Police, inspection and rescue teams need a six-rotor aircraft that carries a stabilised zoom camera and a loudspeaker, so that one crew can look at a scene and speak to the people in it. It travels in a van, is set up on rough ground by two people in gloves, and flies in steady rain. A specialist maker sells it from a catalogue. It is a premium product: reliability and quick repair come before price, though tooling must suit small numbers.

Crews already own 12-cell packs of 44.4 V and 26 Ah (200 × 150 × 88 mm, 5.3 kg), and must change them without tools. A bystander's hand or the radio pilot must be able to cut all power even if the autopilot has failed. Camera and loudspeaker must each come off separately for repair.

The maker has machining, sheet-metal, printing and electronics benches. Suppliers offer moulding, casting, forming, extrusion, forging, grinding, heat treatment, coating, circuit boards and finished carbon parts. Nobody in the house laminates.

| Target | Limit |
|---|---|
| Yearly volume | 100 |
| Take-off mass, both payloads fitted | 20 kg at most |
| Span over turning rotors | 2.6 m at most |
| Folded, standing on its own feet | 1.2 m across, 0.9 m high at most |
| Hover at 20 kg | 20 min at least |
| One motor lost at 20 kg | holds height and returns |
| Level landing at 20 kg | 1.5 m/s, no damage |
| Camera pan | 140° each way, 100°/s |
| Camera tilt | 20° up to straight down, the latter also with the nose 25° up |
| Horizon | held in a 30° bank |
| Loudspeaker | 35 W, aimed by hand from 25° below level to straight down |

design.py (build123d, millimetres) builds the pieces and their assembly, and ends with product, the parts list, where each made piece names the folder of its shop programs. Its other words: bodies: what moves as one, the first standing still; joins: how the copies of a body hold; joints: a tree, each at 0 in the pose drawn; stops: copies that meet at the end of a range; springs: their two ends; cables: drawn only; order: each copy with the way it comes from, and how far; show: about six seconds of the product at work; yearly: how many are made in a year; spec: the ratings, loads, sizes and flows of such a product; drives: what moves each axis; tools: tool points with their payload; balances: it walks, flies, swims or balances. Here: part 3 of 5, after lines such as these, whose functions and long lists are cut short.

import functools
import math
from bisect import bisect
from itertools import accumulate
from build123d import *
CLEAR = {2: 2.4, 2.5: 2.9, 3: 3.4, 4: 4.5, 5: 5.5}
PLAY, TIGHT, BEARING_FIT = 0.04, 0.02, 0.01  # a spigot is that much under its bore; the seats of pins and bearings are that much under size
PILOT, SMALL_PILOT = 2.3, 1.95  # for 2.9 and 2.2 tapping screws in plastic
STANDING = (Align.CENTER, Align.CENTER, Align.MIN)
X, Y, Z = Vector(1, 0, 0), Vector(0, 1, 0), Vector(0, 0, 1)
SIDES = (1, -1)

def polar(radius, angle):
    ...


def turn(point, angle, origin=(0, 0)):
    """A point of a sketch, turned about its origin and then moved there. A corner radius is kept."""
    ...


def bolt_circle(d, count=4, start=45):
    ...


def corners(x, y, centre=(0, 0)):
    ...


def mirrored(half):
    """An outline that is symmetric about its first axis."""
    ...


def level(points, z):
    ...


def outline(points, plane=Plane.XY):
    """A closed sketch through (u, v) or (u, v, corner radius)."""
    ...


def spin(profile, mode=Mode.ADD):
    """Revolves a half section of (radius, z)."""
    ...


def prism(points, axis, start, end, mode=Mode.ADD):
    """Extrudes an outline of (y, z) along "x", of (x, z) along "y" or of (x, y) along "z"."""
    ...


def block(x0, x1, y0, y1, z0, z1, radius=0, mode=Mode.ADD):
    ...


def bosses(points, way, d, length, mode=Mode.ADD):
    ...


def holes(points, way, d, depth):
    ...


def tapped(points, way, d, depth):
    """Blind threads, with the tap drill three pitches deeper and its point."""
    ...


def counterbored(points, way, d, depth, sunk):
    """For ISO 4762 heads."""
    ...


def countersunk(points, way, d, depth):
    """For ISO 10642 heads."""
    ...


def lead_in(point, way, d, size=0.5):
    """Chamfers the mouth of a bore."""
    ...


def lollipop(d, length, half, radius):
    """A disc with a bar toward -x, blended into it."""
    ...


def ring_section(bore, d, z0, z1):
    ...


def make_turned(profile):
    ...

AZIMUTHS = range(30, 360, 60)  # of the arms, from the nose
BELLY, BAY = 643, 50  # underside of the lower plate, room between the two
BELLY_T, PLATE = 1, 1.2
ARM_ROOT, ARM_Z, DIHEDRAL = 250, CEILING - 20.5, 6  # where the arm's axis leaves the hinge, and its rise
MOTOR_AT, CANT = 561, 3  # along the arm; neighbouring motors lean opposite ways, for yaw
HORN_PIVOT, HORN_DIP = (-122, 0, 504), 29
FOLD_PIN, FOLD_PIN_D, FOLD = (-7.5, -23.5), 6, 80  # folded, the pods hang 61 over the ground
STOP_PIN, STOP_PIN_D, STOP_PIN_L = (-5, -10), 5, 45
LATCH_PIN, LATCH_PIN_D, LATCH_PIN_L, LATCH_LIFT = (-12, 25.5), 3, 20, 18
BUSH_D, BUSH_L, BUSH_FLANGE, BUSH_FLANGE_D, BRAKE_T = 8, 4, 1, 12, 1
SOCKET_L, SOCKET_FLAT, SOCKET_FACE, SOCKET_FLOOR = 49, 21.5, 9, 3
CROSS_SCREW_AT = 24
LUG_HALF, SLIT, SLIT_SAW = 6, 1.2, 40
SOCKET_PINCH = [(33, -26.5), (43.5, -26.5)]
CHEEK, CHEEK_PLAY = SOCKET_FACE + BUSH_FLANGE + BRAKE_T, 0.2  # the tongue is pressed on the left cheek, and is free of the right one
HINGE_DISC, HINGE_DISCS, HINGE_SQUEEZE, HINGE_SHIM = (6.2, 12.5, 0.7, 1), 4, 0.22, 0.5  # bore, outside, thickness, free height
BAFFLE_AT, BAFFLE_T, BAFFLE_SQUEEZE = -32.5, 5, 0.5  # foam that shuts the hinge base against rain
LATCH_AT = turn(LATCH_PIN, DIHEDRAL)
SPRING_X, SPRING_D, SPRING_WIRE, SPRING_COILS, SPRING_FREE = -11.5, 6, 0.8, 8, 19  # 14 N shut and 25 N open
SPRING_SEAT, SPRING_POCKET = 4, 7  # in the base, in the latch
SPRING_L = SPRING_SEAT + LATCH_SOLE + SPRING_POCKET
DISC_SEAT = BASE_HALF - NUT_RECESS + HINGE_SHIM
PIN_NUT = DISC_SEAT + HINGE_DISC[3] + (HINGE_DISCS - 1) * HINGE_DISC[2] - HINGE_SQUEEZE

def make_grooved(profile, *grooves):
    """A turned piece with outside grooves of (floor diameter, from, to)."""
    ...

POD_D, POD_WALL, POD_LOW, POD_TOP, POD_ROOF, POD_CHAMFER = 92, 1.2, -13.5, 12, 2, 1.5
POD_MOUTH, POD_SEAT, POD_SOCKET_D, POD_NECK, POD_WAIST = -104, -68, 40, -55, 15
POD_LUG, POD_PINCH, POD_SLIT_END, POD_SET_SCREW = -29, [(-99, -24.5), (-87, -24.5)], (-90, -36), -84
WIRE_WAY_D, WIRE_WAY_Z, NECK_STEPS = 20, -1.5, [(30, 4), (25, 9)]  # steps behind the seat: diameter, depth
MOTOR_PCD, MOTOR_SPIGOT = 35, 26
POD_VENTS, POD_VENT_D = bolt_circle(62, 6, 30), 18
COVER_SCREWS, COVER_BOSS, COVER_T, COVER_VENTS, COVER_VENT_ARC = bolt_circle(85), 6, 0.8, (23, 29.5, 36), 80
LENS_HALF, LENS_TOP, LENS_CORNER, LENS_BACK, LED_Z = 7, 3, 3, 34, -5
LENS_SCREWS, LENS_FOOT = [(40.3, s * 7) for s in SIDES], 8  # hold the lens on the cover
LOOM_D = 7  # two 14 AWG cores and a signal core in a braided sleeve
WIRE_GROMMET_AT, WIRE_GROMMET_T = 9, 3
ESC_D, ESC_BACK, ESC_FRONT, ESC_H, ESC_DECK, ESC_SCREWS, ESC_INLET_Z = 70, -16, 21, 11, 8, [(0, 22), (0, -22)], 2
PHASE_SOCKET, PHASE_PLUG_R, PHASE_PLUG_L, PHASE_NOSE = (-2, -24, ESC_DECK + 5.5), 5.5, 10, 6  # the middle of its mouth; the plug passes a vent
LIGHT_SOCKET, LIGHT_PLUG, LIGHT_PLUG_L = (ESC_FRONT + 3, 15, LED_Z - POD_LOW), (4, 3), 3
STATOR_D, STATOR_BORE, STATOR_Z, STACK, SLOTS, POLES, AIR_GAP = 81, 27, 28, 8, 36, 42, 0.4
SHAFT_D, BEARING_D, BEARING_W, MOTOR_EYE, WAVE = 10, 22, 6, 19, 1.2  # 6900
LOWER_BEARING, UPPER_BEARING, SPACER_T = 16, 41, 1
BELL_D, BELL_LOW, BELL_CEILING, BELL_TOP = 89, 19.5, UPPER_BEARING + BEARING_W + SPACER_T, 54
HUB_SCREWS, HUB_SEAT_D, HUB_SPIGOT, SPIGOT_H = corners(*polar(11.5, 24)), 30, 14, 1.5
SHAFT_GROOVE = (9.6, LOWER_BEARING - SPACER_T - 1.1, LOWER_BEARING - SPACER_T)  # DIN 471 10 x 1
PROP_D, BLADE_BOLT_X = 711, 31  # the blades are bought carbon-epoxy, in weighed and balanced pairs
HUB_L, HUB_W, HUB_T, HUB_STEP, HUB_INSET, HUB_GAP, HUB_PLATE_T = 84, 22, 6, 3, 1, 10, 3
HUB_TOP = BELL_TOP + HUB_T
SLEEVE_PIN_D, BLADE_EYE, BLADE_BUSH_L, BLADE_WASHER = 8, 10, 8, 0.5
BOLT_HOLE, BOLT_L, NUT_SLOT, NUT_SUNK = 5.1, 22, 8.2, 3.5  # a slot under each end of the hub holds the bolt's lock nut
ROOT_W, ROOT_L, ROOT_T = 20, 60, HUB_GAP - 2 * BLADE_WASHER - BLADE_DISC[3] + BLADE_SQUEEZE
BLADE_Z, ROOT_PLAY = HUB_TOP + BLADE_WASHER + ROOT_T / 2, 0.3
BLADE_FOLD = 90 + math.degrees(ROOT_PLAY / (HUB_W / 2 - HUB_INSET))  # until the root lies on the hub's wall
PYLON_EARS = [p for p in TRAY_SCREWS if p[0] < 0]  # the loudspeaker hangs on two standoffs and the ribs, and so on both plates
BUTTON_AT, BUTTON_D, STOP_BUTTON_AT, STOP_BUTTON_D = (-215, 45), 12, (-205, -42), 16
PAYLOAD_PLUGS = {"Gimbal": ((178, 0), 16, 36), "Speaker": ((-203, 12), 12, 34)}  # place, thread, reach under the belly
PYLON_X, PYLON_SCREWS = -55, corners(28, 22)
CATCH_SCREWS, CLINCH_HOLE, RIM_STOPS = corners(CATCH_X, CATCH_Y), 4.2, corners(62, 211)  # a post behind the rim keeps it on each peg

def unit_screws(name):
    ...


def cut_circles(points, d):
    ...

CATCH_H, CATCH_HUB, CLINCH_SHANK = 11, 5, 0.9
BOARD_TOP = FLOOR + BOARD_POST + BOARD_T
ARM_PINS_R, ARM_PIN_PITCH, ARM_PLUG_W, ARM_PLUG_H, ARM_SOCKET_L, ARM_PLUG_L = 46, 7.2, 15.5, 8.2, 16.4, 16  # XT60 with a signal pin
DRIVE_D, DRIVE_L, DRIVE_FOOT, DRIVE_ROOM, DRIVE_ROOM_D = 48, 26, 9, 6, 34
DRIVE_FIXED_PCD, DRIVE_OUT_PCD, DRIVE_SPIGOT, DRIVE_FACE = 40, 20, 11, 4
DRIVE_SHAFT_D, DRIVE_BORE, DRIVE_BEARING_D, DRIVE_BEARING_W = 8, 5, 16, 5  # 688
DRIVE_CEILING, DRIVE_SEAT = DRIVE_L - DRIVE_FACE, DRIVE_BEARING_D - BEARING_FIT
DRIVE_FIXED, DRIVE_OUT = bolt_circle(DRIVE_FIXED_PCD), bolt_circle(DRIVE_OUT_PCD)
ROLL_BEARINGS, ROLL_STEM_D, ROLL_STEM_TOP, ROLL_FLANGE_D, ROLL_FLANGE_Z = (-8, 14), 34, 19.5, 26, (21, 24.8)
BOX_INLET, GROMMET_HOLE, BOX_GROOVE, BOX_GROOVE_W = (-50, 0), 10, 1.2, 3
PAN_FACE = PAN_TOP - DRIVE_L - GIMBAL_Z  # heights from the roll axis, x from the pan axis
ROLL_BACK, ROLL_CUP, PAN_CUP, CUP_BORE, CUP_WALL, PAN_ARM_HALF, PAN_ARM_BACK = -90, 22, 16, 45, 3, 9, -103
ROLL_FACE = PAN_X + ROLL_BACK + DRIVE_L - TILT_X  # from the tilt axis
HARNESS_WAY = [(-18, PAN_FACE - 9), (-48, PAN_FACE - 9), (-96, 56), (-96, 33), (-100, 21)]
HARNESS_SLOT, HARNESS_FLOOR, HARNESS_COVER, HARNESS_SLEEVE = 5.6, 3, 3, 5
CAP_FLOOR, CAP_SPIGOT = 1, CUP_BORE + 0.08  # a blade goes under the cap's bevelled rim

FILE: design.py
CAP_SECTION = [(0, 0), (DRIVE_D / 2 - 0.3, 0), (DRIVE_D / 2, 0.3), (DRIVE_D / 2, CAP_FLOOR - 0.4), (DRIVE_D / 2 - 0.4, CAP_FLOOR), (CAP_SPIGOT / 2, CAP_FLOOR),
               (CAP_SPIGOT / 2, 3.5), (CUP_BORE / 2 - 0.3, 4), (CUP_BORE / 2 - 1.2, 4), (CUP_BORE / 2 - 1.2, CAP_FLOOR), (0, CAP_FLOOR)]
CAMERA_Y, CAMERA_W, CAMERA_H, CASE_X, CASE_SIDE, CASE_WALL = -9.5, 77, 73, (-60, 53), 2.2, 1.3
BRACKET_FLOOR, BRACKET_T = 2.5, 7
TILT_FACE = CAMERA_Y + CAMERA_W / 2 + BRACKET_FLOOR
YOKE_LEFT, YOKE_RIGHT, YOKE_T, YOKE_HALF, SIDE_ARM_T = TILT_FACE + DRIVE_L, -53, 7, 12, 5
YOKE_PAD, YOKE_END, YOKE_THREAD, MOTOR_ARM_GROOVE, MOTOR_ARM_RECESS, LEDGE = 9, -55, 7, 3.5, 2.5, 1
MOTOR_CAP_H, MOTOR_CAP_T = 4, 1
MOTOR_CAP_SECTION = [(CLEAR[2.5] / 2, MOTOR_CAP_H - MOTOR_CAP_T), (DRIVE_D / 2 - MOTOR_CAP_T, MOTOR_CAP_H - MOTOR_CAP_T), (DRIVE_D / 2 - MOTOR_CAP_T, 0), (DRIVE_D / 2, 0),
                     (DRIVE_D / 2, MOTOR_CAP_H - 0.5), (DRIVE_D / 2 - 0.5, MOTOR_CAP_H), (CLEAR[2.5] / 2, MOTOR_CAP_H)]
LEFT_SCREWS, RIGHT_SCREWS = [(-60, s * 7) for s in SIDES], [(ROLL_FACE + YOKE_T / 2, s * 7) for s in SIDES]
IDLER_D, IDLER_T, IDLER_TAIL, IDLER_SCREWS = 38, 6, 1.5, [(-22, s * 6) for s in SIDES]
IDLER_HOLE, IDLER_HEAD, IDLER_SUNK = 4, 6.5, 3.2  # the arm finds its place on the pivot before its screws are tightened
WEIGHT_SCREWS, WEIGHT_TOP = [(ROLL_FACE + YOKE_T / 2, y) for y in (-14, 14)], 42


def harness_line():
    with BuildLine() as way:
        FilletPolyline(*HARNESS_WAY, radius=10)
    return way.wire()


def harness_band(width):
    with BuildSketch() as band:
        with BuildLine():
            add(harness_line())
            offset(amount=width / 2)
        make_face()
    return band.sketch


def make_harness_strip():
    """Squeezed into the pan arm's groove, it keeps the leads in."""
    with BuildPart() as strip:
        extrude(harness_band(HARNESS_SLOT + 0.6), HARNESS_COVER)
    return strip.part


def make_pan_arm():
    top, low, rim = PAN_FACE, PAN_FACE - PAN_CUP + 1, DRIVE_D / 2
    with BuildPart() as arm:
        prism([(0, top), (-50, top, 8), (PAN_ARM_BACK, 60, 10), (PAN_ARM_BACK, 0), (ROLL_BACK, 0), (ROLL_BACK, 53, 8), (-46, low, 8), (0, low)], "y", -PAN_ARM_HALF, PAN_ARM_HALF)
        cup = lollipop(DRIVE_D, 34, PAN_ARM_HALF, 5.5)
        extrude(Plane.XY.offset(low) * cup, top - low)
        extrude(Plane((ROLL_BACK, 0, 0), x_dir=-Z, z_dir=-X) * cup, ROLL_BACK - PAN_ARM_BACK)
        bosses([(ROLL_BACK, 0, 0)], -X, DRIVE_D, ROLL_CUP - 1)
        holes([(0, 0, top - CUP_WALL)], -Z, CUP_BORE, PAN_CUP)
        holes([(ROLL_BACK - CUP_WALL, 0, 0)], -X, CUP_BORE, ROLL_CUP)
        holes([(0, 0, top)], -Z, DRIVE_SPIGOT, CUP_WALL)
        lead_in((0, 0, top), -Z, DRIVE_SPIGOT)
        holes(level(DRIVE_OUT, top), -Z, CLEAR[3], CUP_WALL)
        holes([(ROLL_BACK, 0, 0)], -X, ROLL_STEM_D, CUP_WALL)
        holes([(ROLL_BACK, y, z) for y, z in DRIVE_FIXED], -X, CLEAR[2.5], CUP_WALL)
        extrude(Plane.XZ.offset(-rim) * harness_band(HARNESS_SLOT), rim - HARNESS_FLOOR, mode=Mode.SUBTRACT)  # the harness lies in this groove
    return arm.part


def make_arm_cap():
    return make_turned(CAP_SECTION)


def make_yoke_bar():
    back, front = ROLL_FACE, ROLL_FACE + YOKE_T
    with BuildPart() as bar:
        prism([(back, YOKE_RIGHT), (front, YOKE_RIGHT), (front, 31, 6), (-64, YOKE_LEFT - YOKE_PAD, 6), (YOKE_END, YOKE_LEFT - YOKE_PAD, 2), (YOKE_END, YOKE_LEFT), (-66, YOKE_LEFT), (back, 34, 10)], "z", -YOKE_HALF, YOKE_HALF)
        holes([(back, 0, 0)], X, DRIVE_SPIGOT, YOKE_T)
        counterbored([(front, y, z) for y, z in DRIVE_OUT], -X, 3, YOKE_T, 3.2)
        holes([(x, YOKE_LEFT, z) for x, z in LEFT_SCREWS], -Y, 3, 12)
        tapped([(x, YOKE_RIGHT, z) for x, z in RIGHT_SCREWS], Y, 3, YOKE_THREAD)
        tapped(level(WEIGHT_SCREWS, YOKE_HALF), -Z, 3, 6)
    return bar.part


def make_motor_arm():
    """z = 0 is its inner face."""
    with BuildPart() as arm:
        extrude(lollipop(DRIVE_D, 66, YOKE_HALF, 6), SIDE_ARM_T)
        block(YOKE_END, YOKE_END + 3, -YOKE_HALF, YOKE_HALF, -LEDGE, 0)  # butts the yoke bar's end, and squares the arm
        bosses([(0, 0, SIDE_ARM_T)], Z, 8, MOTOR_CAP_H - MOTOR_CAP_T)
        holes([(0, 0, 0)], Z, 2.5, SIDE_ARM_T + MOTOR_CAP_H)
        counterbored(level(DRIVE_FIXED, SIDE_ARM_T), -Z, 2.5, SIDE_ARM_T, 2.6)
        counterbored(level(LEFT_SCREWS, SIDE_ARM_T), -Z, 3, SIDE_ARM_T, 3)
        with BuildSketch():  # for the harness
            SlotCenterPoint((-22, 0), (0, 0), 6)
        extrude(amount=MOTOR_ARM_GROOVE, mode=Mode.SUBTRACT)
        holes([(0, 0, 0)], Z, 30, MOTOR_ARM_RECESS)
    return arm.part


def make_motor_cap():
    return make_turned(MOTOR_CAP_SECTION)


def make_idler_arm():
    """z = 0 is its inner face."""
    with BuildPart() as arm:
        extrude(lollipop(IDLER_D + 4, 2 - ROLL_FACE, YOKE_HALF, 6), IDLER_T)
        holes([(0, 0, 0)], Z, DRIVE_SEAT, IDLER_T)
        lead_in((0, 0, IDLER_T), -Z, DRIVE_SEAT)
        holes(level(RIGHT_SCREWS, IDLER_T), -Z, IDLER_HOLE, IDLER_T)
        holes(level(RIGHT_SCREWS, IDLER_T), -Z, IDLER_HEAD, IDLER_SUNK)
        holes(level(IDLER_SCREWS, 0), Z, 2.5, IDLER_T)
        block(ROLL_FACE + 10, -28, -9, 9, 2, IDLER_T, 5.5, Mode.SUBTRACT)  # under the cap's tail
    return arm.part


def make_idler_cap():
    """Its tail covers the arm and the arm's screws."""
    with BuildPart() as cap:
        spin([(0, 0), (IDLER_D / 2, 0), (IDLER_D / 2, IDLER_T - 1), (IDLER_D / 2 - 1, IDLER_T), (0, IDLER_T)])
        extrude(lollipop(IDLER_D, 1 - ROLL_FACE, YOKE_HALF - 1.5, 5.5), IDLER_TAIL)
        holes([(0, 0, 0)], Z, DRIVE_BEARING_D - 2, IDLER_T - 1.5)
        holes(level(IDLER_SCREWS, 0), Z, CLEAR[2.5], IDLER_TAIL)
    return cap.part


def make_trim_weight():
    """Balances the roll axis."""
    front = ROLL_FACE + YOKE_T
    with BuildPart() as weight:
        prism([(ROLL_FACE, YOKE_HALF), (front, YOKE_HALF), (front, WEIGHT_TOP), (ROLL_FACE - 13, WEIGHT_TOP, 2), (ROLL_FACE - 13, 29, 2), (ROLL_FACE, 29, 3.5)], "y", -18, 18)
        holes(level(WEIGHT_SCREWS, YOKE_HALF), Z, CLEAR[3], WEIGHT_TOP)
    return weight.part


# ---------------------------------------------------------------- camera; drawn from the middle of the tilt axis

CASE_SCREWS, SCREW_SEAT = corners(CAMERA_W / 2 - 4.5, CAMERA_H / 2 - 4.5), 3
CASE_RIBS, CASE_RIB_PITCH, CASE_THREAD, CASE_DOTS, CASE_DOT_D = 13, 5, 6, [(18, 27), (35, 18)], 1.5
CASE_DIMPLES, CASE_DIMPLE_D, CASE_DIMPLE_DEEP = corners(20, 34, (6, 0)), 3, 1.5  # beside the ribs
TILT_BORE, TILT_PILOT, BRACKET_EYE = 10, 2, 6  # reamed in line through both walls, for the pilots of bracket and pivot
RAIL_Z, RAIL_T = 12, 4.5  # inside both side walls, for threads
ZOOM_SCREWS = [(-39, 22), (43, 22), (43, -RAIL_Z)]
# The zoom block is screwed to the right wall. On the left it stands off by a gap that takes up the extrusion's scatter, and is shimmed to measure, 0.4 to 1.6
ZOOM_SHIM, ZOOM_THREAD = 1, 8
ZOOM_FEET = {s: [(x, s * (CAMERA_W / 2 - (RAIL_T if z == -RAIL_Z else CASE_SIDE)) - ZOOM_SHIM * (s > 0), z) for x, z in ZOOM_SCREWS] for s in SIDES}
BRACKET_SCREWS, PIVOT_SCREWS, PIVOT_T = corners(33, RAIL_Z), corners(9, RAIL_Z), 4
FRONT_T, REAR_T, REAR_BEVEL, HOOD_D, HOOD_L, WINDOW_D, WINDOW_Z = 5, 8, 5, 66, 10, 58, 8
HOOD_BLEND, HOOD_GROOVE = 2.5, (HOOD_D - 1.2, FRONT_T + HOOD_L - 4, FRONT_T + HOOD_L - 3)  # at its root, and behind its lip
PIVOT_SHOULDER = CAMERA_Y - CAMERA_W / 2 - YOKE_RIGHT + 0.5
PILOT_R, PIVOT_R = (TILT_BORE - PLAY) / 2, (DRIVE_SHAFT_D - PLAY) / 2  # the journal slides into its bearing, and is bonded there
PIVOT_SECTION = [(0, -TILT_PILOT), (PILOT_R - 0.4, -TILT_PILOT), (PILOT_R, 0.4 - TILT_PILOT), (PILOT_R, 0), (22, 0), (22, PIVOT_T - 0.6), (21.4, PIVOT_T), (5, PIVOT_T), (5, PIVOT_SHOULDER),
                 (PIVOT_R, PIVOT_SHOULDER), (PIVOT_R, PIVOT_SHOULDER + DRIVE_BEARING_W - 0.4), (PIVOT_R - 0.4, PIVOT_SHOULDER + DRIVE_BEARING_W), (0, PIVOT_SHOULDER + DRIVE_BEARING_W)]


def case_section():
    """The extruded profile in (y, z), with ribs on top and a lump for a screw in each corner."""
    y, z = CAMERA_W / 2, CAMERA_H / 2
    iy, top, low = y - CASE_SIDE, z - CASE_WALL - 1, CASE_WALL - z
    rails = [p for at in (RAIL_Z, -RAIL_Z) for p in ((iy, at + 4.5, 1), (y - RAIL_T, at + 3.5, 0.5), (y - RAIL_T, at - 3.5, 0.5), (iy, at - 4.5, 1))]
    half = [(iy - 5, top, 1), (iy - 5, z - 7.5, 2), (iy, z - 7.5, 1), *rails, (iy, 7.5 - z, 1), (iy - 5, 7.5 - z, 2), (iy - 5, low, 1)]
    with BuildSketch() as section:
        RectangleRounded(CAMERA_W, CAMERA_H, 3)
        add(outline([*half, *((-p[0], *p[1:]) for p in reversed(half))]), mode=Mode.SUBTRACT)
        with Locations((0, z)), GridLocations(CASE_RIB_PITCH, 1, CASE_RIBS, 1):
            RectangleRounded(2.5, 2, 0.5, mode=Mode.SUBTRACT)
    return section.sketch


def make_camera_case():
    with BuildPart() as case:
        extrude(Plane.YZ.offset(CASE_X[0]) * case_section(), CASE_X[1] - CASE_X[0])
        for x, way in zip(CASE_X, (X, -X)):
            tapped([(x, y, z) for y, z in CASE_SCREWS], way, 2.5, CASE_THREAD)
        left, right = CAMERA_W / 2, -CAMERA_W / 2
        holes([(x, right, z) for x, z in ZOOM_SCREWS], Y, CLEAR[3], CAMERA_W)
        holes([(x, right, z) for x, z in CASE_DOTS], Y, CASE_DOT_D, 1)
        holes(level(CASE_DIMPLES, CAMERA_H / 2), -Z, CASE_DIMPLE_D, CASE_DIMPLE_DEEP)
        holes([(x, right, z) for x, z in PIVOT_SCREWS], Y, 3, RAIL_T)
        holes([(x, left, z) for x, z in BRACKET_SCREWS], -Y, 3, RAIL_T)
        holes([(0, left, 0)], -Y, TILT_BORE, CAMERA_W)
    return case.part


def make_camera_front():
    rim, lip = HOOD_D / 2, FRONT_T + HOOD_L
    with BuildPart() as front:
        block(-CAMERA_W / 2, CAMERA_W / 2, -CAMERA_H / 2, CAMERA_H / 2, 0, FRONT_T, 3)
        add(make_grooved([(0, FRONT_T), (rim + HOOD_BLEND, FRONT_T), (rim, FRONT_T + HOOD_BLEND), (rim, lip - 1), (rim - 1, lip), (0, lip)], HOOD_GROOVE))
        holes([(0, 0, 0)], Z, WINDOW_D - 3, WINDOW_Z)
        holes([(0, 0, WINDOW_Z)], Z, WINDOW_D + 0.2, HOOD_L)
        counterbored(level(CASE_SCREWS, FRONT_T), -Z, 2.5, FRONT_T, FRONT_T - SCREW_SEAT)
    return front.part


def make_camera_back():
    with BuildPart() as back:
        block(-CAMERA_W / 2, CAMERA_W / 2, -CAMERA_H / 2, CAMERA_H / 2, 0, REAR_T, 3)
        chamfer(back.edges().group_by(Axis.Z)[-1], 1)
        side = [(CAMERA_H / 2, 0), (CAMERA_H / 2, REAR_T - REAR_BEVEL), (CAMERA_H / 2 - REAR_BEVEL, REAR_T)]
        prism([*side, *((-y, z) for y, z in reversed(side))], "x", -CAMERA_W, CAMERA_W, Mode.INTERSECT)
        block(3 - CAMERA_W / 2, CAMERA_W / 2 - 3, 6 - CAMERA_H / 2, CAMERA_H / 2 - 6, 0, REAR_T - 1.5, 12, Mode.SUBTRACT)
        counterbored(level(CASE_SCREWS, REAR_T), -Z, 2.5, REAR_T, REAR_T - SCREW_SEAT)
    return back.part


def make_camera_bracket():
    with BuildPart() as bracket:
        prism(mirrored([(38, 16, 4), (14, 30, 8), (-14, 30, 8), (-38, 16, 4)]), "z", 0, BRACKET_T)
        holes([(0, 0, BRACKET_FLOOR)], Z, DRIVE_D + 1, BRACKET_T)
        bosses([(0, 0, 0)], -Z, 2 * PILOT_R, TILT_PILOT)
        holes([(0, 0, BRACKET_FLOOR)], -Z, DRIVE_SPIGOT, SPIGOT_H + 0.2)
        holes([(0, 0, -TILT_PILOT)], Z, BRACKET_EYE, BRACKET_T)
        countersunk(level(DRIVE_OUT, 0), Z, 3, BRACKET_FLOOR)
        counterbored(level(BRACKET_SCREWS, BRACKET_T), -Z, 3, BRACKET_T, 3.2)
    return bracket.part


def make_tilt_pivot():
    with BuildPart() as pivot:
        spin(PIVOT_SECTION)
        countersunk(level(PIVOT_SCREWS, PIVOT_T), -Z, 3, PIVOT_T)
    return pivot.part


def make_zoom_block():
    with BuildPart() as zoom:
        block(-50, 48, -27, 25, -28, 28, 3)
        bosses([(48, 0, 0)], X, 50, 11)
        holes([(59, 0, 0)], -X, 44, 2)
        with Locations(Location((30, 0, 0), (0, 90, 0))):
            Sphere(29, arc_size1=60)  # the front lens
        for s, feet in ZOOM_FEET.items():
            bosses(feet, -Y * s, 7, 12)
            holes(feet, -Y * s, 3, ZOOM_THREAD)
    return zoom.part


# ---------------------------------------------------------------- loudspeaker
# The horn is drawn from its mouth (z = 0) backward, with its lug toward +x.

HORN_D, HORN_LIP = 216, 2.2
HORN_FLARE = [(107, 0), (98, 11), (86, 27), (73, 48), (62, 74), (55, 105), (51.5, 140), (50, 172)]
HORN_WALL, HORN_L, BULKHEAD, THROAT_D, THROAT_END = 1.5, HORN_FLARE[-1][1], 3, 25, 45  # the throat fits a 25 mm driver
HORN_LUG, HORN_LUG_HALF, HORN_LUG_R = (66, 155.5), 8, 9
HORN_TILT = (-6.9, 90 - HORN_DIP)  # from where the flare meets the receiver's box to straight down
HORN_SPINE = [(50, 66.5, 13), (120, 58, 12), (HORN_L, 55, 11)]  # z, top, half width
HORN_SCREWS, CUP_END = bolt_circle(74, 3, 0), 135
DRIVER_D, DRIVER_H, HORN_COVER_D, HORN_COVER_L = 62, 22, 88, 27
DRIVER_PAD_D, DRIVER_PAD_T, DRIVER_ROOM, DRIVER_LEAD = 28, 3, DRIVER_H + 2, (0, 18)
FORK_TOP, FORK_CHEEK, FORK_HALF, FORK_THROAT = 45, 5, 9, 34
FRICTION_D, FRICTION_T, FORK_GAP = 18, 1, HORN_LUG_HALF + 0.85  # a rubber washer is squeezed on each side of the lug
FORK_SCREWS, FORK_THREAD, FORK_HOLE = [(0, s * 8) for s in SIDES], 6.5, 5.1
AMP_Z, AMP_X, AMP_HALF, AMP_H, AMP_LID = HORN_PIVOT[2] + FORK_TOP, (-165, -21), 47, 18, 1
AMP_FLOOR, AMP_PAD, AMP_SEAM = 3, 5, 13
AMP_SCREWS = [(x, s * (AMP_HALF - 6)) for x in (AMP_X[0] + 6, PYLON_X - PYLON_SCREWS[0][0], AMP_X[1] - 6) for s in SIDES]
AMPLIFIER, AMPLIFIER_AT = (50, 44, 10), (-118, 0)
PYLON_H = BELLY - AMP_Z - AMP_H - AMP_LID
RECEIVER_AT, RECEIVER_LID, RECEIVER_BOX = (-34, 0, 520), (70, 74, 19), (58, 66, 28)
RECEIVER_SCREWS, RECEIVER_HANGS = corners(23, 27), [(-40, s * 10) for s in SIDES]
SPEAKER_LEAD, AMP_INLET_Y, PYLON_EAR_T = (AMP_X[0], 28, 11), PAYLOAD_PLUGS["Speaker"][0][1], 3


def flare(inset):
    with BuildSketch(Plane.XZ) as half:
        with BuildLine():
            rows = [(r - inset * math.hypot(1, max(1 - z / 90, 0)), z) for r, z in HORN_FLARE]
            Spline(*rows)
            Polyline(rows[-1], (0, HORN_L), (0, 0), rows[0])
        make_face()
    return half.sketch


def horn_body(inset=0, end=HORN_L):
    """The flare with its spine, as a solid."""
    spine = [Wire.make_polygon([(x, s * (half - inset), z) for x, s in ((30, 1), (top - inset, 1), (top - inset, -1), (30, -1))]) for z, top, half in HORN_SPINE]
    with BuildPart() as body:
        revolve(flare(inset), Axis.Z)
        add(Solid.make_loft(spine, ruled=True))
        block(-120, 120, -120, 120, 0, end, mode=Mode.INTERSECT)
        if not inset:
            bosses([(0, 0, 0)], Z, HORN_D, HORN_LIP)
    return body.part


def make_horn():
    with BuildPart() as horn:
        add(horn_body())
        add(horn_body(HORN_WALL, HORN_L - BULKHEAD), mode=Mode.SUBTRACT)
        holes([(0, 0, HORN_L)], -Z, THROAT_D, BULKHEAD)
        holes(level(HORN_SCREWS, HORN_L), -Z, CLEAR[3], BULKHEAD)
    return horn.part


def make_horn_reflector():
    """The throat leads the sound forward into the cup, which turns it back into the flare."""
    seat = HORN_L - BULKHEAD  # throat

    def webs(points):
        for k in range(len(HORN_SCREWS)):
            extrude(outline(points, Plane.XZ.rotated((0, 0, 120 * k))), 1.5, both=True)

    with BuildPart() as reflector:
        spin([(0, 11), (18, 11), (18, 13), (27, 13, 5), (36, CUP_END), (0, CUP_END)])
        bosses(level(HORN_SCREWS, seat), -Z, 8, 45)
        webs([(28, 60), (40.5, 120), (40.5, CUP_END), (28, CUP_END)])
        spin([(0, 24), (12, 15), (25.2, 15, 4), (34.2, CUP_END), (0, CUP_END)], Mode.SUBTRACT)
        webs([(14, 110), (33.5, 110), (35, CUP_END), (14, CUP_END)])
        spin([(0, THROAT_END), (19, THROAT_END), (THROAT_D / 2 + HORN_WALL, seat), (0, seat)])
        spin([(0, THROAT_END), (19 - HORN_WALL, THROAT_END), (THROAT_D / 2, seat), (0, seat)], Mode.SUBTRACT)
        holes(level(HORN_SCREWS, seat), -Z, PILOT, 11)
    return reflector.part


def make_horn_cover():
    """It holds the driver, and reaches over the spine with the lug that the horn hangs by."""
    rim, end = HORN_COVER_D / 2, HORN_L + HORN_COVER_L
    (x, z), r = HORN_LUG, HORN_LUG_R
    heel = [(x - FORK_HALF, z + FORK_THROAT - 3), (x - FORK_HALF, end - 3), (rim - 2, end - 3)]  # it meets the fork's bar when the horn points straight down
    sole = [(rim - 2, HORN_L), (HORN_SPINE[-1][1] + 0.3, HORN_L), (x - r, z - r)]
    with BuildPart() as cover:
        spin([(0, HORN_L), (rim, HORN_L), (rim - 1, end - 3), (rim - 4, end), (0, end)])
        prism([*sole, (x + r, z - r, r), (x + r, z + 4, r), (x + 2, HORN_L + 2), *heel], "y", -HORN_LUG_HALF, HORN_LUG_HALF)
        holes([(HORN_LUG[0], -HORN_LUG_HALF, HORN_LUG[1])], Y, CLEAR[5], 2 * HORN_LUG_HALF)
        holes([(0, 0, HORN_L)], Z, DRIVER_D + 0.5, DRIVER_ROOM)
        with BuildSketch(Plane.XY.offset(HORN_L)):  # between the screws
            Circle(rim - 3.4)
            Circle(DRIVER_D / 2 + 1.5, mode=Mode.SUBTRACT)
            with PolarLocations(rim, len(HORN_SCREWS)):
                SlotCenterToCenter(2 * (rim - HORN_SCREWS[0][0]), 11, mode=Mode.SUBTRACT)
        extrude(amount=DRIVER_ROOM, mode=Mode.SUBTRACT)
        holes(level(HORN_SCREWS, HORN_L), Z, CLEAR[3], HORN_COVER_L)
        holes(level(HORN_SCREWS, HORN_L + 4), Z, 7, HORN_COVER_L)
        with Locations((0, 0, HORN_L + 4)), PolarLocations(HORN_SCREWS[0][0], 2, start_angle=120, angular_range=240):  # open to the rim, but for the one under the lug
            Box(rim, 7, HORN_COVER_L, align=(Align.MIN, Align.CENTER, Align.MIN), mode=Mode.SUBTRACT)
        holes(level([DRIVER_LEAD], HORN_L + DRIVER_ROOM), Z, 7, HORN_COVER_L)
    return cover.part


def make_horn_driver():
    return make_turned([(0, 3), (THROAT_D / 2 - 1, 3), (THROAT_D / 2, 0), (DRIVER_D / 2, 0), (DRIVER_D / 2, 8), (27, 9), (27, DRIVER_H, 2), (0, DRIVER_H)])


def make_driver_pad():
    with BuildPart() as pad:
        bosses([(0, 0, 0)], Z, DRIVER_PAD_D, DRIVER_PAD_T)
    return pad.part


def make_horn_fork():
    """Its long cheeks give under the bolt."""
    gap = FORK_GAP
    with BuildPart() as fork:
        prism([(-FORK_HALF, FORK_TOP), (-FORK_HALF, -FORK_HALF, 8.5), (FORK_HALF, -FORK_HALF, 8.5), (FORK_HALF, FORK_TOP)], "y", -gap - FORK_CHEEK, gap + FORK_CHEEK)
        prism([(-gap, -FORK_HALF), (gap, -FORK_HALF), (gap, FORK_THROAT, 3.5), (-gap, FORK_THROAT, 3.5)], "x", -FORK_HALF, FORK_HALF, Mode.SUBTRACT)
        holes([(0, -20, 0)], Y, FORK_HOLE, 40)
        tapped(level(FORK_SCREWS, FORK_TOP), -Z, 4, FORK_THREAD)
    return fork.part


def amp_outline(inset):
    (back, front), half = AMP_X, AMP_HALF - inset
    return mirrored([(front - inset, half - 4), (front - inset - 4, half), (back + inset + 4, half), (back + inset, half - 4)])


def make_amplifier_case():
    with BuildPart() as case:
        for inset, low, high in ((0, 0, AMP_SEAM), (0.6, 0, AMP_H), (0, AMP_SEAM + 0.8, AMP_H)):
            prism(amp_outline(inset), "z", low, high)
        prism(amp_outline(2), "z", AMP_FLOOR, AMP_H, Mode.SUBTRACT)
        block(HORN_PIVOT[0] - 25, HORN_PIVOT[0] + 35, -AMP_HALF, AMP_HALF, 0, AMP_PAD)  # carries the fork
        bosses(level(AMP_SCREWS, 0), Z, 9, AMP_H)
        holes(level(AMP_SCREWS, AMP_H), -Z, PILOT, 11)
        holes([(HORN_PIVOT[0] + x, y, 0) for x, y in FORK_SCREWS], Z, CLEAR[4], AMP_PAD)
        holes(level(RECEIVER_HANGS, 0), Z, CLEAR[3], AMP_FLOOR)
        holes([(RECEIVER_HANGS[0][0], 0, 0)], Z, 6, AMP_FLOOR)
        holes([SPEAKER_LEAD], X, 6, 2)
        block(AMP_X[0], AMP_X[0] + 2, AMP_INLET_Y - 1.8, AMP_INLET_Y + 1.8, AMP_H - 6.8, AMP_H, mode=Mode.SUBTRACT)  # the lid shuts the plug's two leads in
    return case.part


def make_amplifier_lid():
    with BuildPart() as lid:
        with BuildSketch():
            add(outline(amp_outline(0)))
            cut_circles(AMP_SCREWS + [(PYLON_X + x, y) for x, y in PYLON_SCREWS] + [(AMPLIFIER_AT[0] + s * (AMPLIFIER[0] / 2 - 7), 0) for s in SIDES], CLEAR[3])
        extrude(amount=AMP_LID)
    return lid.part


def make_pylon():
    """Its four ears are screwed on from below."""
    under = PYLON_H - PYLON_EAR_T
    with BuildPart() as pylon:
        block(-34, 34, -28, 28, 0, PYLON_H, 6)
        for x, y in PYLON_EARS:
            root, eye = Vector(math.copysign(30, x - PYLON_X), math.copysign(24, y), under), Vector(x - PYLON_X, y, under)
            along, reach = (eye - root).normalized(), (eye - root).length
            with BuildSketch(Plane(root, x_dir=along, z_dir=Z)):
                SlotCenterPoint((reach / 2, 0), (reach, 0), 11)
            extrude(amount=PYLON_EAR_T)
            extrude(outline([(0, 0), (reach - 6, 0), (0, -26)], Plane(root, x_dir=along, z_dir=along.cross(Z))), 1.25, both=True)
            holes([eye], Z, CLEAR[4], PYLON_EAR_T)
        block(-32, 32, -26, 26, 0, PYLON_H, 4, Mode.SUBTRACT)
        bosses(level(PYLON_SCREWS, 0), Z, 9, 14)
        with Locations((0, 0, 14)), GridLocations(6, 58, 10, 2):  # ribbed band
            Box(3, 3, 7)
        holes(level(PYLON_SCREWS, 0), Z, PILOT, 11)
        holes([(x - PYLON_X, y, PYLON_H) for name in ("Main fuse", "Main switch") for x, y in unit_screws(name)], -Z, 7, 2.5)  # for screw heads in the belly
    return pylon.part


HORN_AIM, HORN_UP = X.rotate(Axis.Y, HORN_DIP), Z.rotate(Axis.Y, HORN_DIP)
RECEIVER = Plane(RECEIVER_AT, x_dir=HORN_UP, z_dir=HORN_AIM)


def make_receiver_back():
    """The shallow half of the sloping box, with the wedge that it hangs by."""
    (high, wide, deep), local = RECEIVER_LID, RECEIVER.to_local_coords
    wedge = [local(Vector(x, 0, z)) for x, z in ((-49, AMP_Z), (-27, AMP_Z), (-27, AMP_Z - 18), (-40, AMP_Z - 40), (-49, AMP_Z - 12))]
    hangs, down = [local(Vector(x, y, AMP_Z)) for x, y in RECEIVER_HANGS], local(RECEIVER.origin - Z)
    with BuildPart() as back:
        block(-high / 2, high / 2, -wide / 2, wide / 2, 0, deep, 2)
        prism([(p.X, p.Z) for p in wedge], "y", -15, 15)
        block(2 - RECEIVER_BOX[0] / 2, RECEIVER_BOX[0] / 2 - 2, 2 - RECEIVER_BOX[1] / 2, RECEIVER_BOX[1] / 2 - 2, 2, deep, 2, Mode.SUBTRACT)
        bosses(level(RECEIVER_SCREWS, 0), Z, 9, deep)
        holes(level(RECEIVER_SCREWS, deep), -Z, PILOT, 11)
        holes(hangs, down, PILOT, 10)
        holes([(hangs[0] + hangs[1]) / 2], down, 6, 50)
    return back.part


def make_receiver_front():
    high, wide, deep = RECEIVER_BOX
    with BuildPart() as front:
        block(-high / 2, high / 2, -wide / 2, wide / 2, 0, deep, 2)
        block(2 - high / 2, high / 2 - 2, 2 - wide / 2, wide / 2 - 2, 0, deep - 2, 2, Mode.SUBTRACT)
        bosses(level(RECEIVER_SCREWS, 0), Z, 9.5, deep)
        holes(level(RECEIVER_SCREWS, 0), Z, CLEAR[3], deep)
        holes(level(RECEIVER_SCREWS, 2), Z, 6.5, deep)
    return front.part


# ---------------------------------------------------------------- standard parts

HEADS = {"ISO4762": {2: (3.8, 2, 1.5), 2.5: (4.5, 2.5, 2), 3: (5.5, 3, 2.5), 4: (7, 4, 3), 5: (8.5, 5, 4)},
         "ISO7380": {2.5: (4.7, 1.4, 1.5), 3: (5.7, 1.65, 2), 4: (7.6, 2.2, 2.5), 5: (9.5, 2.75, 3)}}  # across, high, key


def hex_socket(key, top, depth):
    prism(bolt_circle(key / math.cos(math.pi / 6), 6, 0), "z", top - depth, top, Mode.SUBTRACT)


def make_screw(standard, d, length):
    shank = [(0, -length), (0.4 * d, -length), (d / 2, 0.1 * d - length)]
    with BuildPart() as screw:
        if standard in HEADS:
            across, high, key = HEADS[standard][d]
            crown = [(across / 2, 0.9 * high), (0.45 * across, high)] if standard == "ISO4762" else [(across / 2, 0.15 * high), (0.4 * across, 0.65 * high), (0.23 * across, high)]
            spin([*shank, (d / 2, 0), (across / 2, 0), *crown, (0, high)])
            hex_socket(key, high, 0.55 * high)
        elif standard == "ISO10642":
            spin([*shank, (d / 2, -0.62 * d), (1.12 * d, 0), (0, 0)])
            hex_socket(2 * d / 3, 0, 0.4 * d)
        elif standard == "ISO4026":
            spin([*shank, (d / 2, 0), (0, 0)])
            hex_socket(d / 2, 0, d / 2)
        else:
            rim, high = 0.95 * d, 0.83 * d
            spin([(0, -length), (0.1 * d, -length), (d / 2, 0.8 * d - length), (d / 2, 0), (rim, 0), (rim, 0.58 * high), (0.65 * rim, high), (0, high)])
            with Locations((0, 0, high)), PolarLocations(0, 2, angular_range=180):
                Box(d, d / 4, high, mode=Mode.SUBTRACT)
    return screw.part


def make_nut(d, flats, high, collar=0):
    with BuildPart() as nut:
        prism(bolt_circle(flats / math.cos(math.pi / 6), 6, 0), "z", 0, high)
        if collar:
            bosses([(0, 0, high)], Z, 0.93 * flats, collar)
        holes([(0, 0, 0)], Z, d, high + collar)
    return nut.part


def make_standoff(d, flats, length, stud=0):
    with BuildPart() as post:
        add(make_nut(d, flats, length))
        if length > 24:
            bosses([(0, 0, 10)], Z, d, length - (10 if stud else 20))
        if stud:
            bosses([(0, 0, length)], Z, d, stud)
    return post.part


def make_disc_spring(bore, d, thick, high):
    """At its free height."""
    return make_turned([(bore / 2, high - thick), (d / 2, 0), (d / 2, thick), (bore / 2, high)])


def make_bush():
    rim = BUSH_D / 2 + 0.02  # as sold, before its seat sizes it
    return make_turned([(FOLD_PIN_D / 2, -BUSH_L), (rim - 0.3, -BUSH_L), (rim, 0.5 - BUSH_L), (rim, 0), (BUSH_FLANGE_D / 2, 0), (BUSH_FLANGE_D / 2, BUSH_FLANGE), (FOLD_PIN_D / 2, BUSH_FLANGE)])


def make_dowel(d, length, bevel=None):
    bevel = bevel or 0.1 * d
    return make_turned([(0, 0), (d / 2 - bevel, 0), (d / 2, bevel), (d / 2, length - bevel), (d / 2 - bevel, length), (0, length)])


def make_circlip(groove, thick, back, lug):
    inner = groove / 2
    with BuildPart() as ring:
        with BuildSketch():
            with Locations((0, 0.2 * back)):
                Circle(inner + 0.8 * back)
            Rectangle(0.85 * groove, inner + lug, align=(Align.CENTER, Align.MAX))
            Circle(inner + lug, mode=Mode.INTERSECT)
            Circle(inner, mode=Mode.SUBTRACT)
            Rectangle(groove / 4, groove, align=(Align.CENTER, Align.MAX), mode=Mode.SUBTRACT)
            cut_circles([(s * 0.28 * groove, -inner - lug / 4) for s in SIDES], 1.2)
        extrude(amount=thick)
    return ring.part


def make_wave_washer(bore, d, thick, high):
    wave = (high - thick) / 2
    rim = lambda across: Edge.make_spline([(*polar(across / 2, a), wave + polar(wave, 3 * a)[0]) for a in range(0, 360, 10)], periodic=True)
    with BuildPart() as washer:
        extrude(Face.make_surface_from_curves(rim(bore), rim(d)), amount=thick, dir=Z)
    return washer.part


def make_grommet():
    hole = GROMMET_HOLE / 2
    return make_turned([(2.5, 2), (hole + 2, 2, 0.8), (hole + 2, 0), (hole, 0), (hole, -PLATE), (hole + 2, -PLATE), (hole + 2, -PLATE - 2, 0.8), (2.5, -PLATE - 2)])


# Emergency stop: its collar lies on z = 0, its nut and contacts under it
STOP_COLLAR, STOP_COLLAR_H, STOP_HEAD, STOP_HEAD_H, STOP_RISE, STOP_TRAVEL = 20, 5, 30, 14, 27, 4
STOP_PANEL, STOP_THREAD, STOP_NUT, STOP_NUT_H, STOP_DEEP, STOP_BLOCK, STOP_TAB = 2, 9.5, 20, 4, 28, (8.8, 17.8), (2.8, 0.5, 6)
STOP_TABS = corners(STOP_BLOCK[0] / 2, STOP_BLOCK[1] / 2 - 0.8 * STOP_TAB[0])


def make_stop_body():
    with BuildPart() as body:
        spin([(0, -STOP_THREAD), (STOP_BUTTON_D / 2, -STOP_THREAD), (STOP_BUTTON_D / 2, 0), (STOP_COLLAR / 2, 0), (STOP_COLLAR / 2, STOP_COLLAR_H, 1.2), (0, STOP_COLLAR_H)])
        holes([(0, 0, STOP_COLLAR_H)], -Z, 0.82 * STOP_BUTTON_D + 0.3, STOP_TRAVEL + 1)
    return body.part


def make_stop_head():
    stem, rim, low, track = 0.41 * STOP_BUTTON_D, STOP_HEAD / 2, STOP_RISE - STOP_HEAD_H, 0.19 * STOP_HEAD
    with BuildPart() as head:
        spin([(0, STOP_COLLAR_H - 0.8), (stem, STOP_COLLAR_H - 0.8), (stem, low), (rim, low, 1.5), (rim, STOP_RISE, STOP_HEAD_H / 2), (0, STOP_RISE)])
        with BuildSketch(Plane.XY.offset(STOP_RISE)):  # arrows that show the way to turn
            for a in (0, 120, 240):
                SlotArc(Edge.make_circle(track, start_angle=a, end_angle=a + 60), 0.035 * STOP_HEAD)
                with Locations(Pos(*polar(track, a)) * Rot(0, 0, a + 30)):
                    RegularPolygon(0.07 * STOP_HEAD, 3)
        extrude(amount=-0.7, mode=Mode.SUBTRACT)
    return head.part


def make_stop_nut():
    with BuildPart() as nut:
        spin(ring_section(STOP_BUTTON_D, STOP_NUT, -STOP_PANEL - STOP_NUT_H, -STOP_PANEL))
        holes(level(bolt_circle(STOP_NUT, 12, 0), -STOP_PANEL), -Z, 0.1 * STOP_NUT, STOP_NUT_H)
    return nut.part

def make_stop_contacts():
    half, (wide, long) = STOP_COLLAR / 2, STOP_BLOCK
    with BuildPart() as contacts:
        block(-half, half, -half, half, -STOP_THREAD - 6, -STOP_THREAD, 2)  # snaps on the body's end
        for s in SIDES:
            block(s * 0.15, s * (wide - 0.15), -long / 2, long / 2, -STOP_DEEP, -STOP_THREAD - 6)
        with Locations(level(STOP_TABS, -STOP_DEEP - STOP_TAB[2])):
            Box(*STOP_TAB, align=STANDING)
    return contacts.part


def make_clinch_nut():
    return make_turned([(1.5, -CLINCH_SHANK), (CLINCH_HOLE / 2, -CLINCH_SHANK), (CLINCH_HOLE / 2, 0), (3.15, 0), (3.15, 1.5), (1.5, 1.5)])


def make_led():
    with BuildPart() as led:
        spin([(0, 0), (2.9, 0), (2.9, 1), (2.5, 1), (2.5, 8.6, 2.4), (0, 8.6)])
        block(-1.5, 1.5, -0.25, 0.25, -4, 0)
    return led.part


def make_push_button():
    with BuildPart() as button:
        spin([(0, -18), (5, -18), (5, -12), (BUTTON_D / 2, -12), (BUTTON_D / 2, 0), (7, 0), (7, 0.7), (6.2, 1.5), (4.5, 1.5), (4.5, 1.8), (0, 1.8)])
        for s in SIDES:
            block(s * 2.25, s * 2.75, -1.1, 1.1, -23, -18)
    return button.part


# ---------------------------------------------------------------- where each copy stands, in the order of assembly

PLACES, BODIES, ORDER, JOINS, JOINTS, STOPS, SPRINGS, DRIVES, CABLES = {}, {"frame": []}, [], [], [], [], [], [], []
WORLD, FLIP, PROP_TURN = Location(), Rot(180, 0, 0), Rot(0, 0, 90)


def xyz(vector):
    return [round(v, 4) for v in vector]


def spot(frame, *point):
    return xyz((frame * Pos(*point)).position)


def heading(frame, way):
    return xyz((frame * Pos(way)).position - frame.position)


def aim(frame, points, way):
    return [frame * Plane(p, z_dir=way).location for p in points]


def stand(piece, place, body="frame"):
    """Places one copy and gives its name."""
    PLACES.setdefault(piece, []).append(place)
    BODIES.setdefault(body, []).append(name := f"{piece}-{len(PLACES[piece])}")
    return name


def put(steps, names, frame=WORLD, way=Z, travel=60):
    steps.append({"put": names, "from": heading(frame, way), "travel": travel} if steps else {"put": names})


def fit(steps, piece, places, body="frame", way=Z, travel=60):
    """Places copies that come in along their own `way`; parallel ones share a step."""
    names, batches = [], {}
    for place in places if isinstance(places, list) else [places]:
        names.append(stand(piece, place, body))
        batches.setdefault(tuple(heading(place, way)), []).append(names[-1])
    for along, batch in batches.items():
        put(steps, batch, WORLD, Vector(along), travel)
    return names if isinstance(places, list) else names[0]


def screws(steps, name, frame, points, way, body="frame"):
    """`way` points from the work to the heads."""
    return fit(steps, name, aim(frame, points, way), body, travel=float(name.split("x")[-1]) + 3)


def join(a, b, how):
    JOINS.append([a, b, how])


def group(name, steps):
    ORDER.append({"group": name, "steps": steps})
    return ["@" + name]


def hinge(name, on, frame, at, way, **more):
    JOINTS.append({"name": name, "type": "hinge", "on": on, "moves": name, "at": spot(frame, *at), "axis": heading(frame, way), **more})


def stop(joint, at, a, b):
    STOPS.append({"joint": joint, "at": round(at, 2), "between": [a, b]})


def cable(d, colour, *way):
    """Through (body, frame, point) or (body, frame, point, direction); a direction left out follows the neighbours."""
    points = [Vector(spot(w[1], *w[2])) for w in way]
    through = []
    for k, w in enumerate(way):
        before, after = (points[k] - points[max(k - 1, 0)], points[min(k + 1, len(way) - 1)] - points[k])
        along = Vector(heading(w[1], w[3])) if len(w) > 3 else sum((v.normalized() for v in (before, after) if v.length), Vector())
        through.append([w[0], xyz(points[k]), xyz(along.normalized())])
    CABLES.append({"d": d, "finish": f"{colour} rubber", "through": through})


def fixed(*points):
    return [("frame", WORLD, *p) if isinstance(p[0], tuple) else ("frame", WORLD, p) for p in points]


def link(d, colour, *points):
    """A lead on the frame: straight from point to point, and bent round each on a little over three diameters."""
    points, radius = [Vector(p) for p in points], 3.1 * d
    way = [(points[0], points[1] - points[0])]
    for before, corner, after in zip(points, points[1:], points[2:]):
        a, b = (corner - before).normalized(), (after - corner).normalized()
        half = math.radians(a.get_angle(b)) / 2
        tangent, sag = radius * math.tan(half), radius / math.cos(half) - radius
        way += [(corner - a * tangent, a), *[(corner + (b - a).normalized() * sag, a + b)] * (half > 0.4), (corner + b * tangent, b)]
    way.append((points[-1], points[-1] - points[-2]))
    cable(d, colour, *fixed(*((tuple(at), along) for at, along in way)))


def bearing(steps, size, place, outer_body, inner_body, way):
    rings = [stand(f"Bearing {size} outer", place, outer_body), stand(f"Bearing {size} inner", place, inner_body)]
    put(steps, rings, place, way, 30)
    return rings


def lift_motor(k, pod, arm, rotor):
    steps = []
    bell = fit(steps, "Motor bell", pod * PROP_TURN, rotor)
    ring, magnets = fit(steps, "Flux ring", pod, rotor, -Z), fit(steps, "Motor magnets", pod, rotor, -Z)
    shaft = fit(steps, "Motor shaft", pod, rotor)
    fit(steps, "Motor shim", pod * Pos(0, 0, BELL_CEILING - SPACER_T), rotor, -Z)
    _, upper = bearing(steps, 6900, pod * Pos(0, 0, UPPER_BEARING), arm, rotor, -Z)  # pressed on by its inner ring; the outer one slides, on its wave washer
    fit(steps, "Motor spacer", pod, rotor, -Z)
    turning, steps = group(f"bell {k}", steps), []
    base = fit(steps, "Motor base", pod, arm)
    fit(steps, "Wave washer", pod * Pos(0, 0, UPPER_BEARING - WAVE), arm)
    stator = [stand("Motor stator", pod, arm), stand("Motor windings", pod, arm)]
    put(steps, stator, pod)
    put(steps, turning, pod)
    outer, lower = bearing(steps, 6900, pod * Pos(0, 0, LOWER_BEARING), arm, rotor, -Z)  # pressed in by both rings at once
    for a, b in ((upper, shaft), (lower, shaft), (outer, base)):
        join(a, b, "press")
    fit(steps, "Motor shim", pod * Pos(0, 0, SHAFT_GROOVE[2]), rotor, -Z)
    fit(steps, "Motor circlip", pod * Pos(0, 0, SHAFT_GROOVE[2] - 1), rotor, -Z)
    for a, b, how in ((ring, bell, "glue"), (magnets, ring, "glue"), (shaft, bell, "press"), (stator[0], base, "glue")):
        join(a, b, how)
    hinge(rotor, arm, pod, (0, 0, BELL_CEILING), Z)
    DRIVES.append({"joint": rotor, "by": [stator[0], magnets], "rated": 1.4, "peak": 2.8, "speed": 4400 * 6})  # 115 rpm/V, 0.083 N m an ampere; full throttle at 44.4 V; it hovers at 2800 rpm
    return group(f"motor {k}", steps)


def propeller(k, pod, hand, rotor):
    """Built and balanced on the bench; gives the steps that fit it on its motor."""
    bolts, blades = [pod * Rot(0, 0, a) * Pos(BLADE_BOLT_X, 0, 0) for a in (0, 180)], []
    for bolt, end in zip(bolts, "ab"):
        body, steps = f"blade {k}{end}", []
        blades.append(fit(steps, "Blade CCW" if hand > 0 else "Blade CW", bolt * Pos(0, 0, BLADE_Z), body))
        join(fit(steps, "Blade bush", bolt * Pos(0, 0, BLADE_Z), body, travel=20), blades[-1], "glue")
        group(f"bushed {body}", steps)
    steps = []
    hub = fit(steps, "Hub", pod, rotor)
    fit(steps, "Blade sleeve", [b * Pos(0, 0, HUB_TOP) for b in bolts], rotor)
    fit(steps, "Blade washer", [b * Pos(0, 0, HUB_TOP) for b in bolts], rotor)
    for end in "ab":
        put(steps, [f"@bushed blade {k}{end}"], pod)
    washers = fit(steps, "Blade washer", [b * Pos(0, 0, BLADE_Z + ROOT_T / 2) for b in bolts], rotor)
    fit(steps, "Blade disc spring", [b * Pos(0, 0, BLADE_Z + ROOT_T / 2 + BLADE_WASHER) for b in bolts], rotor)
    fit(steps, "Hub plate", pod * Pos(0, 0, HUB_TOP + HUB_GAP), rotor)
    fit(steps, "Lock nut M5", [b * Pos(0, 0, BELL_TOP + NUT_SUNK) * FLIP for b in bolts], rotor, X, 25)
    fit(steps, "Blade bolt", [b * Pos(0, 0, HUB_TOP + HUB_GAP + HUB_PLATE_T) for b in bolts], rotor)
    for bolt, end, blade, washer in zip(bolts, "ab", blades, washers):
        hinge(f"blade {k}{end}", rotor, bolt, (0, 0, BLADE_Z), Z, range=[-round(BLADE_FOLD, 2), round(BLADE_FOLD, 2)], holds_by=[washer, blade])
        for s in SIDES:
            stop(f"blade {k}{end}", s * BLADE_FOLD, blade, hub)
    steps = [{"put": group(f"propeller {k}", steps), "from": heading(pod, Z), "travel": 30}]
    fit(steps, "Cap screw M3x8", aim(pod, level(HUB_SCREWS, BELL_TOP + HUB_STEP), Z), rotor, travel=30)
    return steps


SLACK_AT, SLACK_R, SLACK_Z = 166, 28, 662  # a loop in the bay pays out the 33 mm that a folding arm draws


COIL_FROM, COIL_R, COIL_PITCH, COIL_TURNS = 50, 9, 90, 4  # a loose coil in the tube pays out 60 mm, for the pod's cover


def arm_wiring(azimuth, root, tube, pod, arm):
    bay, side, front = Rot(0, 0, azimuth), math.copysign(1, polar(1, azimuth)[1]), azimuth in (AZIMUTHS[0], AZIMUTHS[-1])
    way, rise = side if front else -side, (ARM_Z - SLACK_Z - 1) / 8
    loop = [(polar(SLACK_R, 45 * n - 90), polar(1, 45 * n), SLACK_Z + n * rise) for n in range(9)]
    slack = [("frame", bay, (SLACK_AT + u, way * (SLACK_R + v), z), Vector(du, way * dv, 0.06)) for (u, v), (du, dv), z in loop]
    coil = [(arm, tube, (COIL_FROM + COIL_PITCH * n / 3, *polar(COIL_R, 120 * n)), Vector(COIL_PITCH / math.tau, *polar(COIL_R, 120 * n + 90))) for n in range(3 * COIL_TURNS + 1)]
    cable(LOOM_D, "black", ("frame", bay, (ARM_PINS_R + ARM_SOCKET_L + ARM_PLUG_L, 0, BOARD_TOP + ARM_PLUG_H / 2), X), *slack, ("frame", root, (BAFFLE_AT, 0, 0), X),
          (arm, tube, (WIRE_GROMMET_AT + WIRE_GROMMET_T, 0, 0), X), *coil, (arm, pod, (-80, 0, WIRE_WAY_Z), X), (arm, pod, (ESC_BACK - ARM_PLUG_L, 0, POD_LOW + ESC_INLET_Z + ARM_PLUG_H / 2), X))
    # The phases come down through a vent and go half round the pod: 120 mm, so the cover is plugged before it is shut, and comes off the motor's screws
    (x, y, z), (_, vent) = PHASE_SOCKET, POD_VENTS[1]
    for n, pin, colour in ((-1, 30, "yellow"), (0, 90, "blue"), (1, 150, "black")):
        (u, v), out = polar(2.6, pin + 60 * n), 2.4 * n
        cable(2.2, colour, (arm, pod, (-2, vent + 2 + out, STATOR_Z - 4.5), -Z), (arm, pod, (-2, vent + 2 + out, POD_TOP - POD_ROOF), -Z), (arm, pod, (6, vent + 1 + out, 2), Vector(1, -0.2, 0)),
              (arm, pod, (30 + out, 2, 2.5), -Y), (arm, pod, (x + PHASE_PLUG_L, y + u, POD_LOW + z + v), -X))
    x, y, _ = LIGHT_SOCKET
    for s, colour in ((1, "red"), (-1, "black")):
        cable(0.8, colour, (arm, pod, (x + s, y - LIGHT_PLUG_L, LED_Z), -Y), (arm, pod, (x + s, 4 + 1.2 * s, LED_Z), -Y), (arm, pod, (LENS_BACK - 5, 1.2 * s, LED_Z), X))


def build_arm(k, azimuth):
    hand = 1 if k % 2 == 0 else -1
    arm, rotor, latch = f"arm {k}", f"rotor {k}", f"latch {k}"
    root = Rot(0, 0, azimuth) * Pos(ARM_ROOT, 0, ARM_Z)
    tube = root * Rot(0, -DIHEDRAL, 0)
    pod = tube * Pos(MOTOR_AT, 0, 0) * Rot(hand * CANT, 0, 0)
    catch = root * Pos(LATCH_AT[0], 0, LATCH_AT[1])
    hinge(latch, "frame", catch, (0, 0, 0), -Y, range=[0, LATCH_LIFT])
    hinge(arm, "frame", tube, (FOLD_PIN[0], 0, FOLD_PIN[1]), Y, range=[0, FOLD], after={latch: LATCH_LIFT})
    fold = JOINTS[-1]
    motor, steps = lift_motor(k, pod, arm, rotor), []
    lens = fit(steps, "Pod lens", pod, arm)
    join(fit(steps, "Navigation LED", pod * Pos(LENS_BACK - 1, 0, LED_Z) * Rot(0, 90, 0) * Rot(0, 0, 90), arm, -Z), lens, "glue")
    light, steps, inside = group(f"light {k}", steps), [], pod * Pos(0, 0, POD_LOW)
    fit(steps, "Pod cover", inside * Pos(0, 0, -COVER_T), arm)
    controller = fit(steps, "Speed controller", inside, arm)
    put(steps, light, pod)
    screws(steps, "Button screw M3x6", inside, level(ESC_SCREWS, -COVER_T), -Z, arm)
    screws(steps, "Tapping screw 2.2x6.5", inside, level(LENS_SCREWS, -COVER_T), -Z, arm)
    inlet = inside * Pos(ESC_BACK + ARM_SOCKET_L, 0, ESC_INLET_Z + ARM_PLUG_H) * Rot(0, 180, 0)
    for piece, place, way in (("Light plug", inside * Pos(LIGHT_SOCKET), -Y), ("Phase plug", inside * Pos(PHASE_SOCKET), X), ("Loom plug", inlet, X)):
        join(fit(steps, piece, place, arm, way, 8), controller, "press")  # on their slack, with the cover held under the pod
    cover, steps = group(f"cover {k}", steps), []
    housing = fit(steps, "Motor pod", pod, arm)
    put(steps, motor, pod)
    screws(steps, "Cap screw M4x8", pod, level(bolt_circle(MOTOR_PCD), POD_TOP - POD_ROOF), -Z, arm)
    boom = fit(steps, "Arm tube", tube * Pos(SOCKET_FLOOR, 0, 0) * Rot(90 - 90 * hand, 0, 0), arm, -X)
    screws(steps, "Set screw M2.5x4", pod, [(POD_SET_SCREW, 0, POD_SOCKET_D / 2)], Z, arm)
    screws(steps, "Cap screw M3x12", pod, [(x, -LUG_HALF, z) for x, z in POD_PINCH], -Y, arm)
    put(steps, cover, pod, -Z)
    screws(steps, "Button screw M2.5x6", inside, level(COVER_SCREWS, -COVER_T), -Z, arm)
    join(fit(steps, "Wire grommet", tube * Plane.YZ.offset(WIRE_GROMMET_AT).location, arm, -Z), boom, "press")
    socket = fit(steps, "Arm socket", tube, arm, -X)
    screws(steps, "Cap screw M3x12", tube, [(s, -LUG_HALF, n) for s, n in SOCKET_PINCH], -Y, arm)
    for s in SIDES:
        screws(steps, "Cross screw M4x6", tube, [(CROSS_SCREW_AT, s * SOCKET_FLAT, 0)], Y * s, arm)
        join(fit(steps, "Hinge bush", aim(tube, [(FOLD_PIN[0], s * SOCKET_FACE, FOLD_PIN[1])], Y * s)[0], arm), socket, "press")
    base = stand("Hinge base", root)
    put(steps, [base], tube, -X)
    x, z = turn(FOLD_PIN, DIHEDRAL)
    pivot = root * Plane((x, 0, z), x_dir=Z, z_dir=Y).location
    fit(steps, "Brake plate", [tube * Plane((FOLD_PIN[0], y, FOLD_PIN[1]), x_dir=X, z_dir=-Y).location for y in (CHEEK, BRAKE_T - CHEEK)], way=-Y, travel=30)
    stop_pin = fit(steps, "Stop pin", aim(tube, [(STOP_PIN[0], -STOP_PIN_L / 2, STOP_PIN[1])], Y)[0])
    fit(steps, "Hinge pin", pivot, way=-Z)
    fit(steps, "Hinge shim", pivot * Pos(0, 0, DISC_SEAT - HINGE_SHIM), travel=15)
    for n in range(HINGE_DISCS):
        fit(steps, "Hinge disc spring", pivot * Pos(0, 0, DISC_SEAT + n * HINGE_DISC[2]), travel=15)
    fit(steps, "Lock nut M6", pivot * Pos(0, 0, PIN_NUT), travel=15)
    baffle = fit(steps, "Hinge baffle", root * Plane.YZ.offset(BAFFLE_AT - BAFFLE_T / 2).location, way=-Z, travel=25)
    seat = catch * Pos(SPRING_X, 0, SPRING_POCKET - SPRING_L)
    spring, hook = fit(steps, "Latch spring", seat), fit(steps, "Latch", catch, latch)
    latch_pin = fit(steps, "Latch pin", aim(catch, [(0, -LATCH_PIN_L / 2, 0)], Y)[0], travel=30)
    for a, b, how in ((housing, boom, "clamp"), (socket, boom, "clamp"), (stop_pin, base, "press"), (latch_pin, base, "press"), (baffle, base, "glue")):
        join(a, b, how)
    fold["holds_by"] = [hook, socket]
    for joint, at, a, b in ((arm, 0, socket, base), (arm, FOLD, socket, stop_pin), (latch, 0, hook, base), (latch, LATCH_LIFT, hook, base)):
        stop(joint, at, a, b)
    SPRINGS.append({"copy": spring, "from": ["frame", spot(seat, 0, 0, 0)], "to": [latch, spot(seat, 0, 0, SPRING_L)]})
    arm_wiring(azimuth, root, tube, pod, arm)
    return group(f"arm {k}", steps), propeller(k, pod * PROP_TURN, hand, rotor)
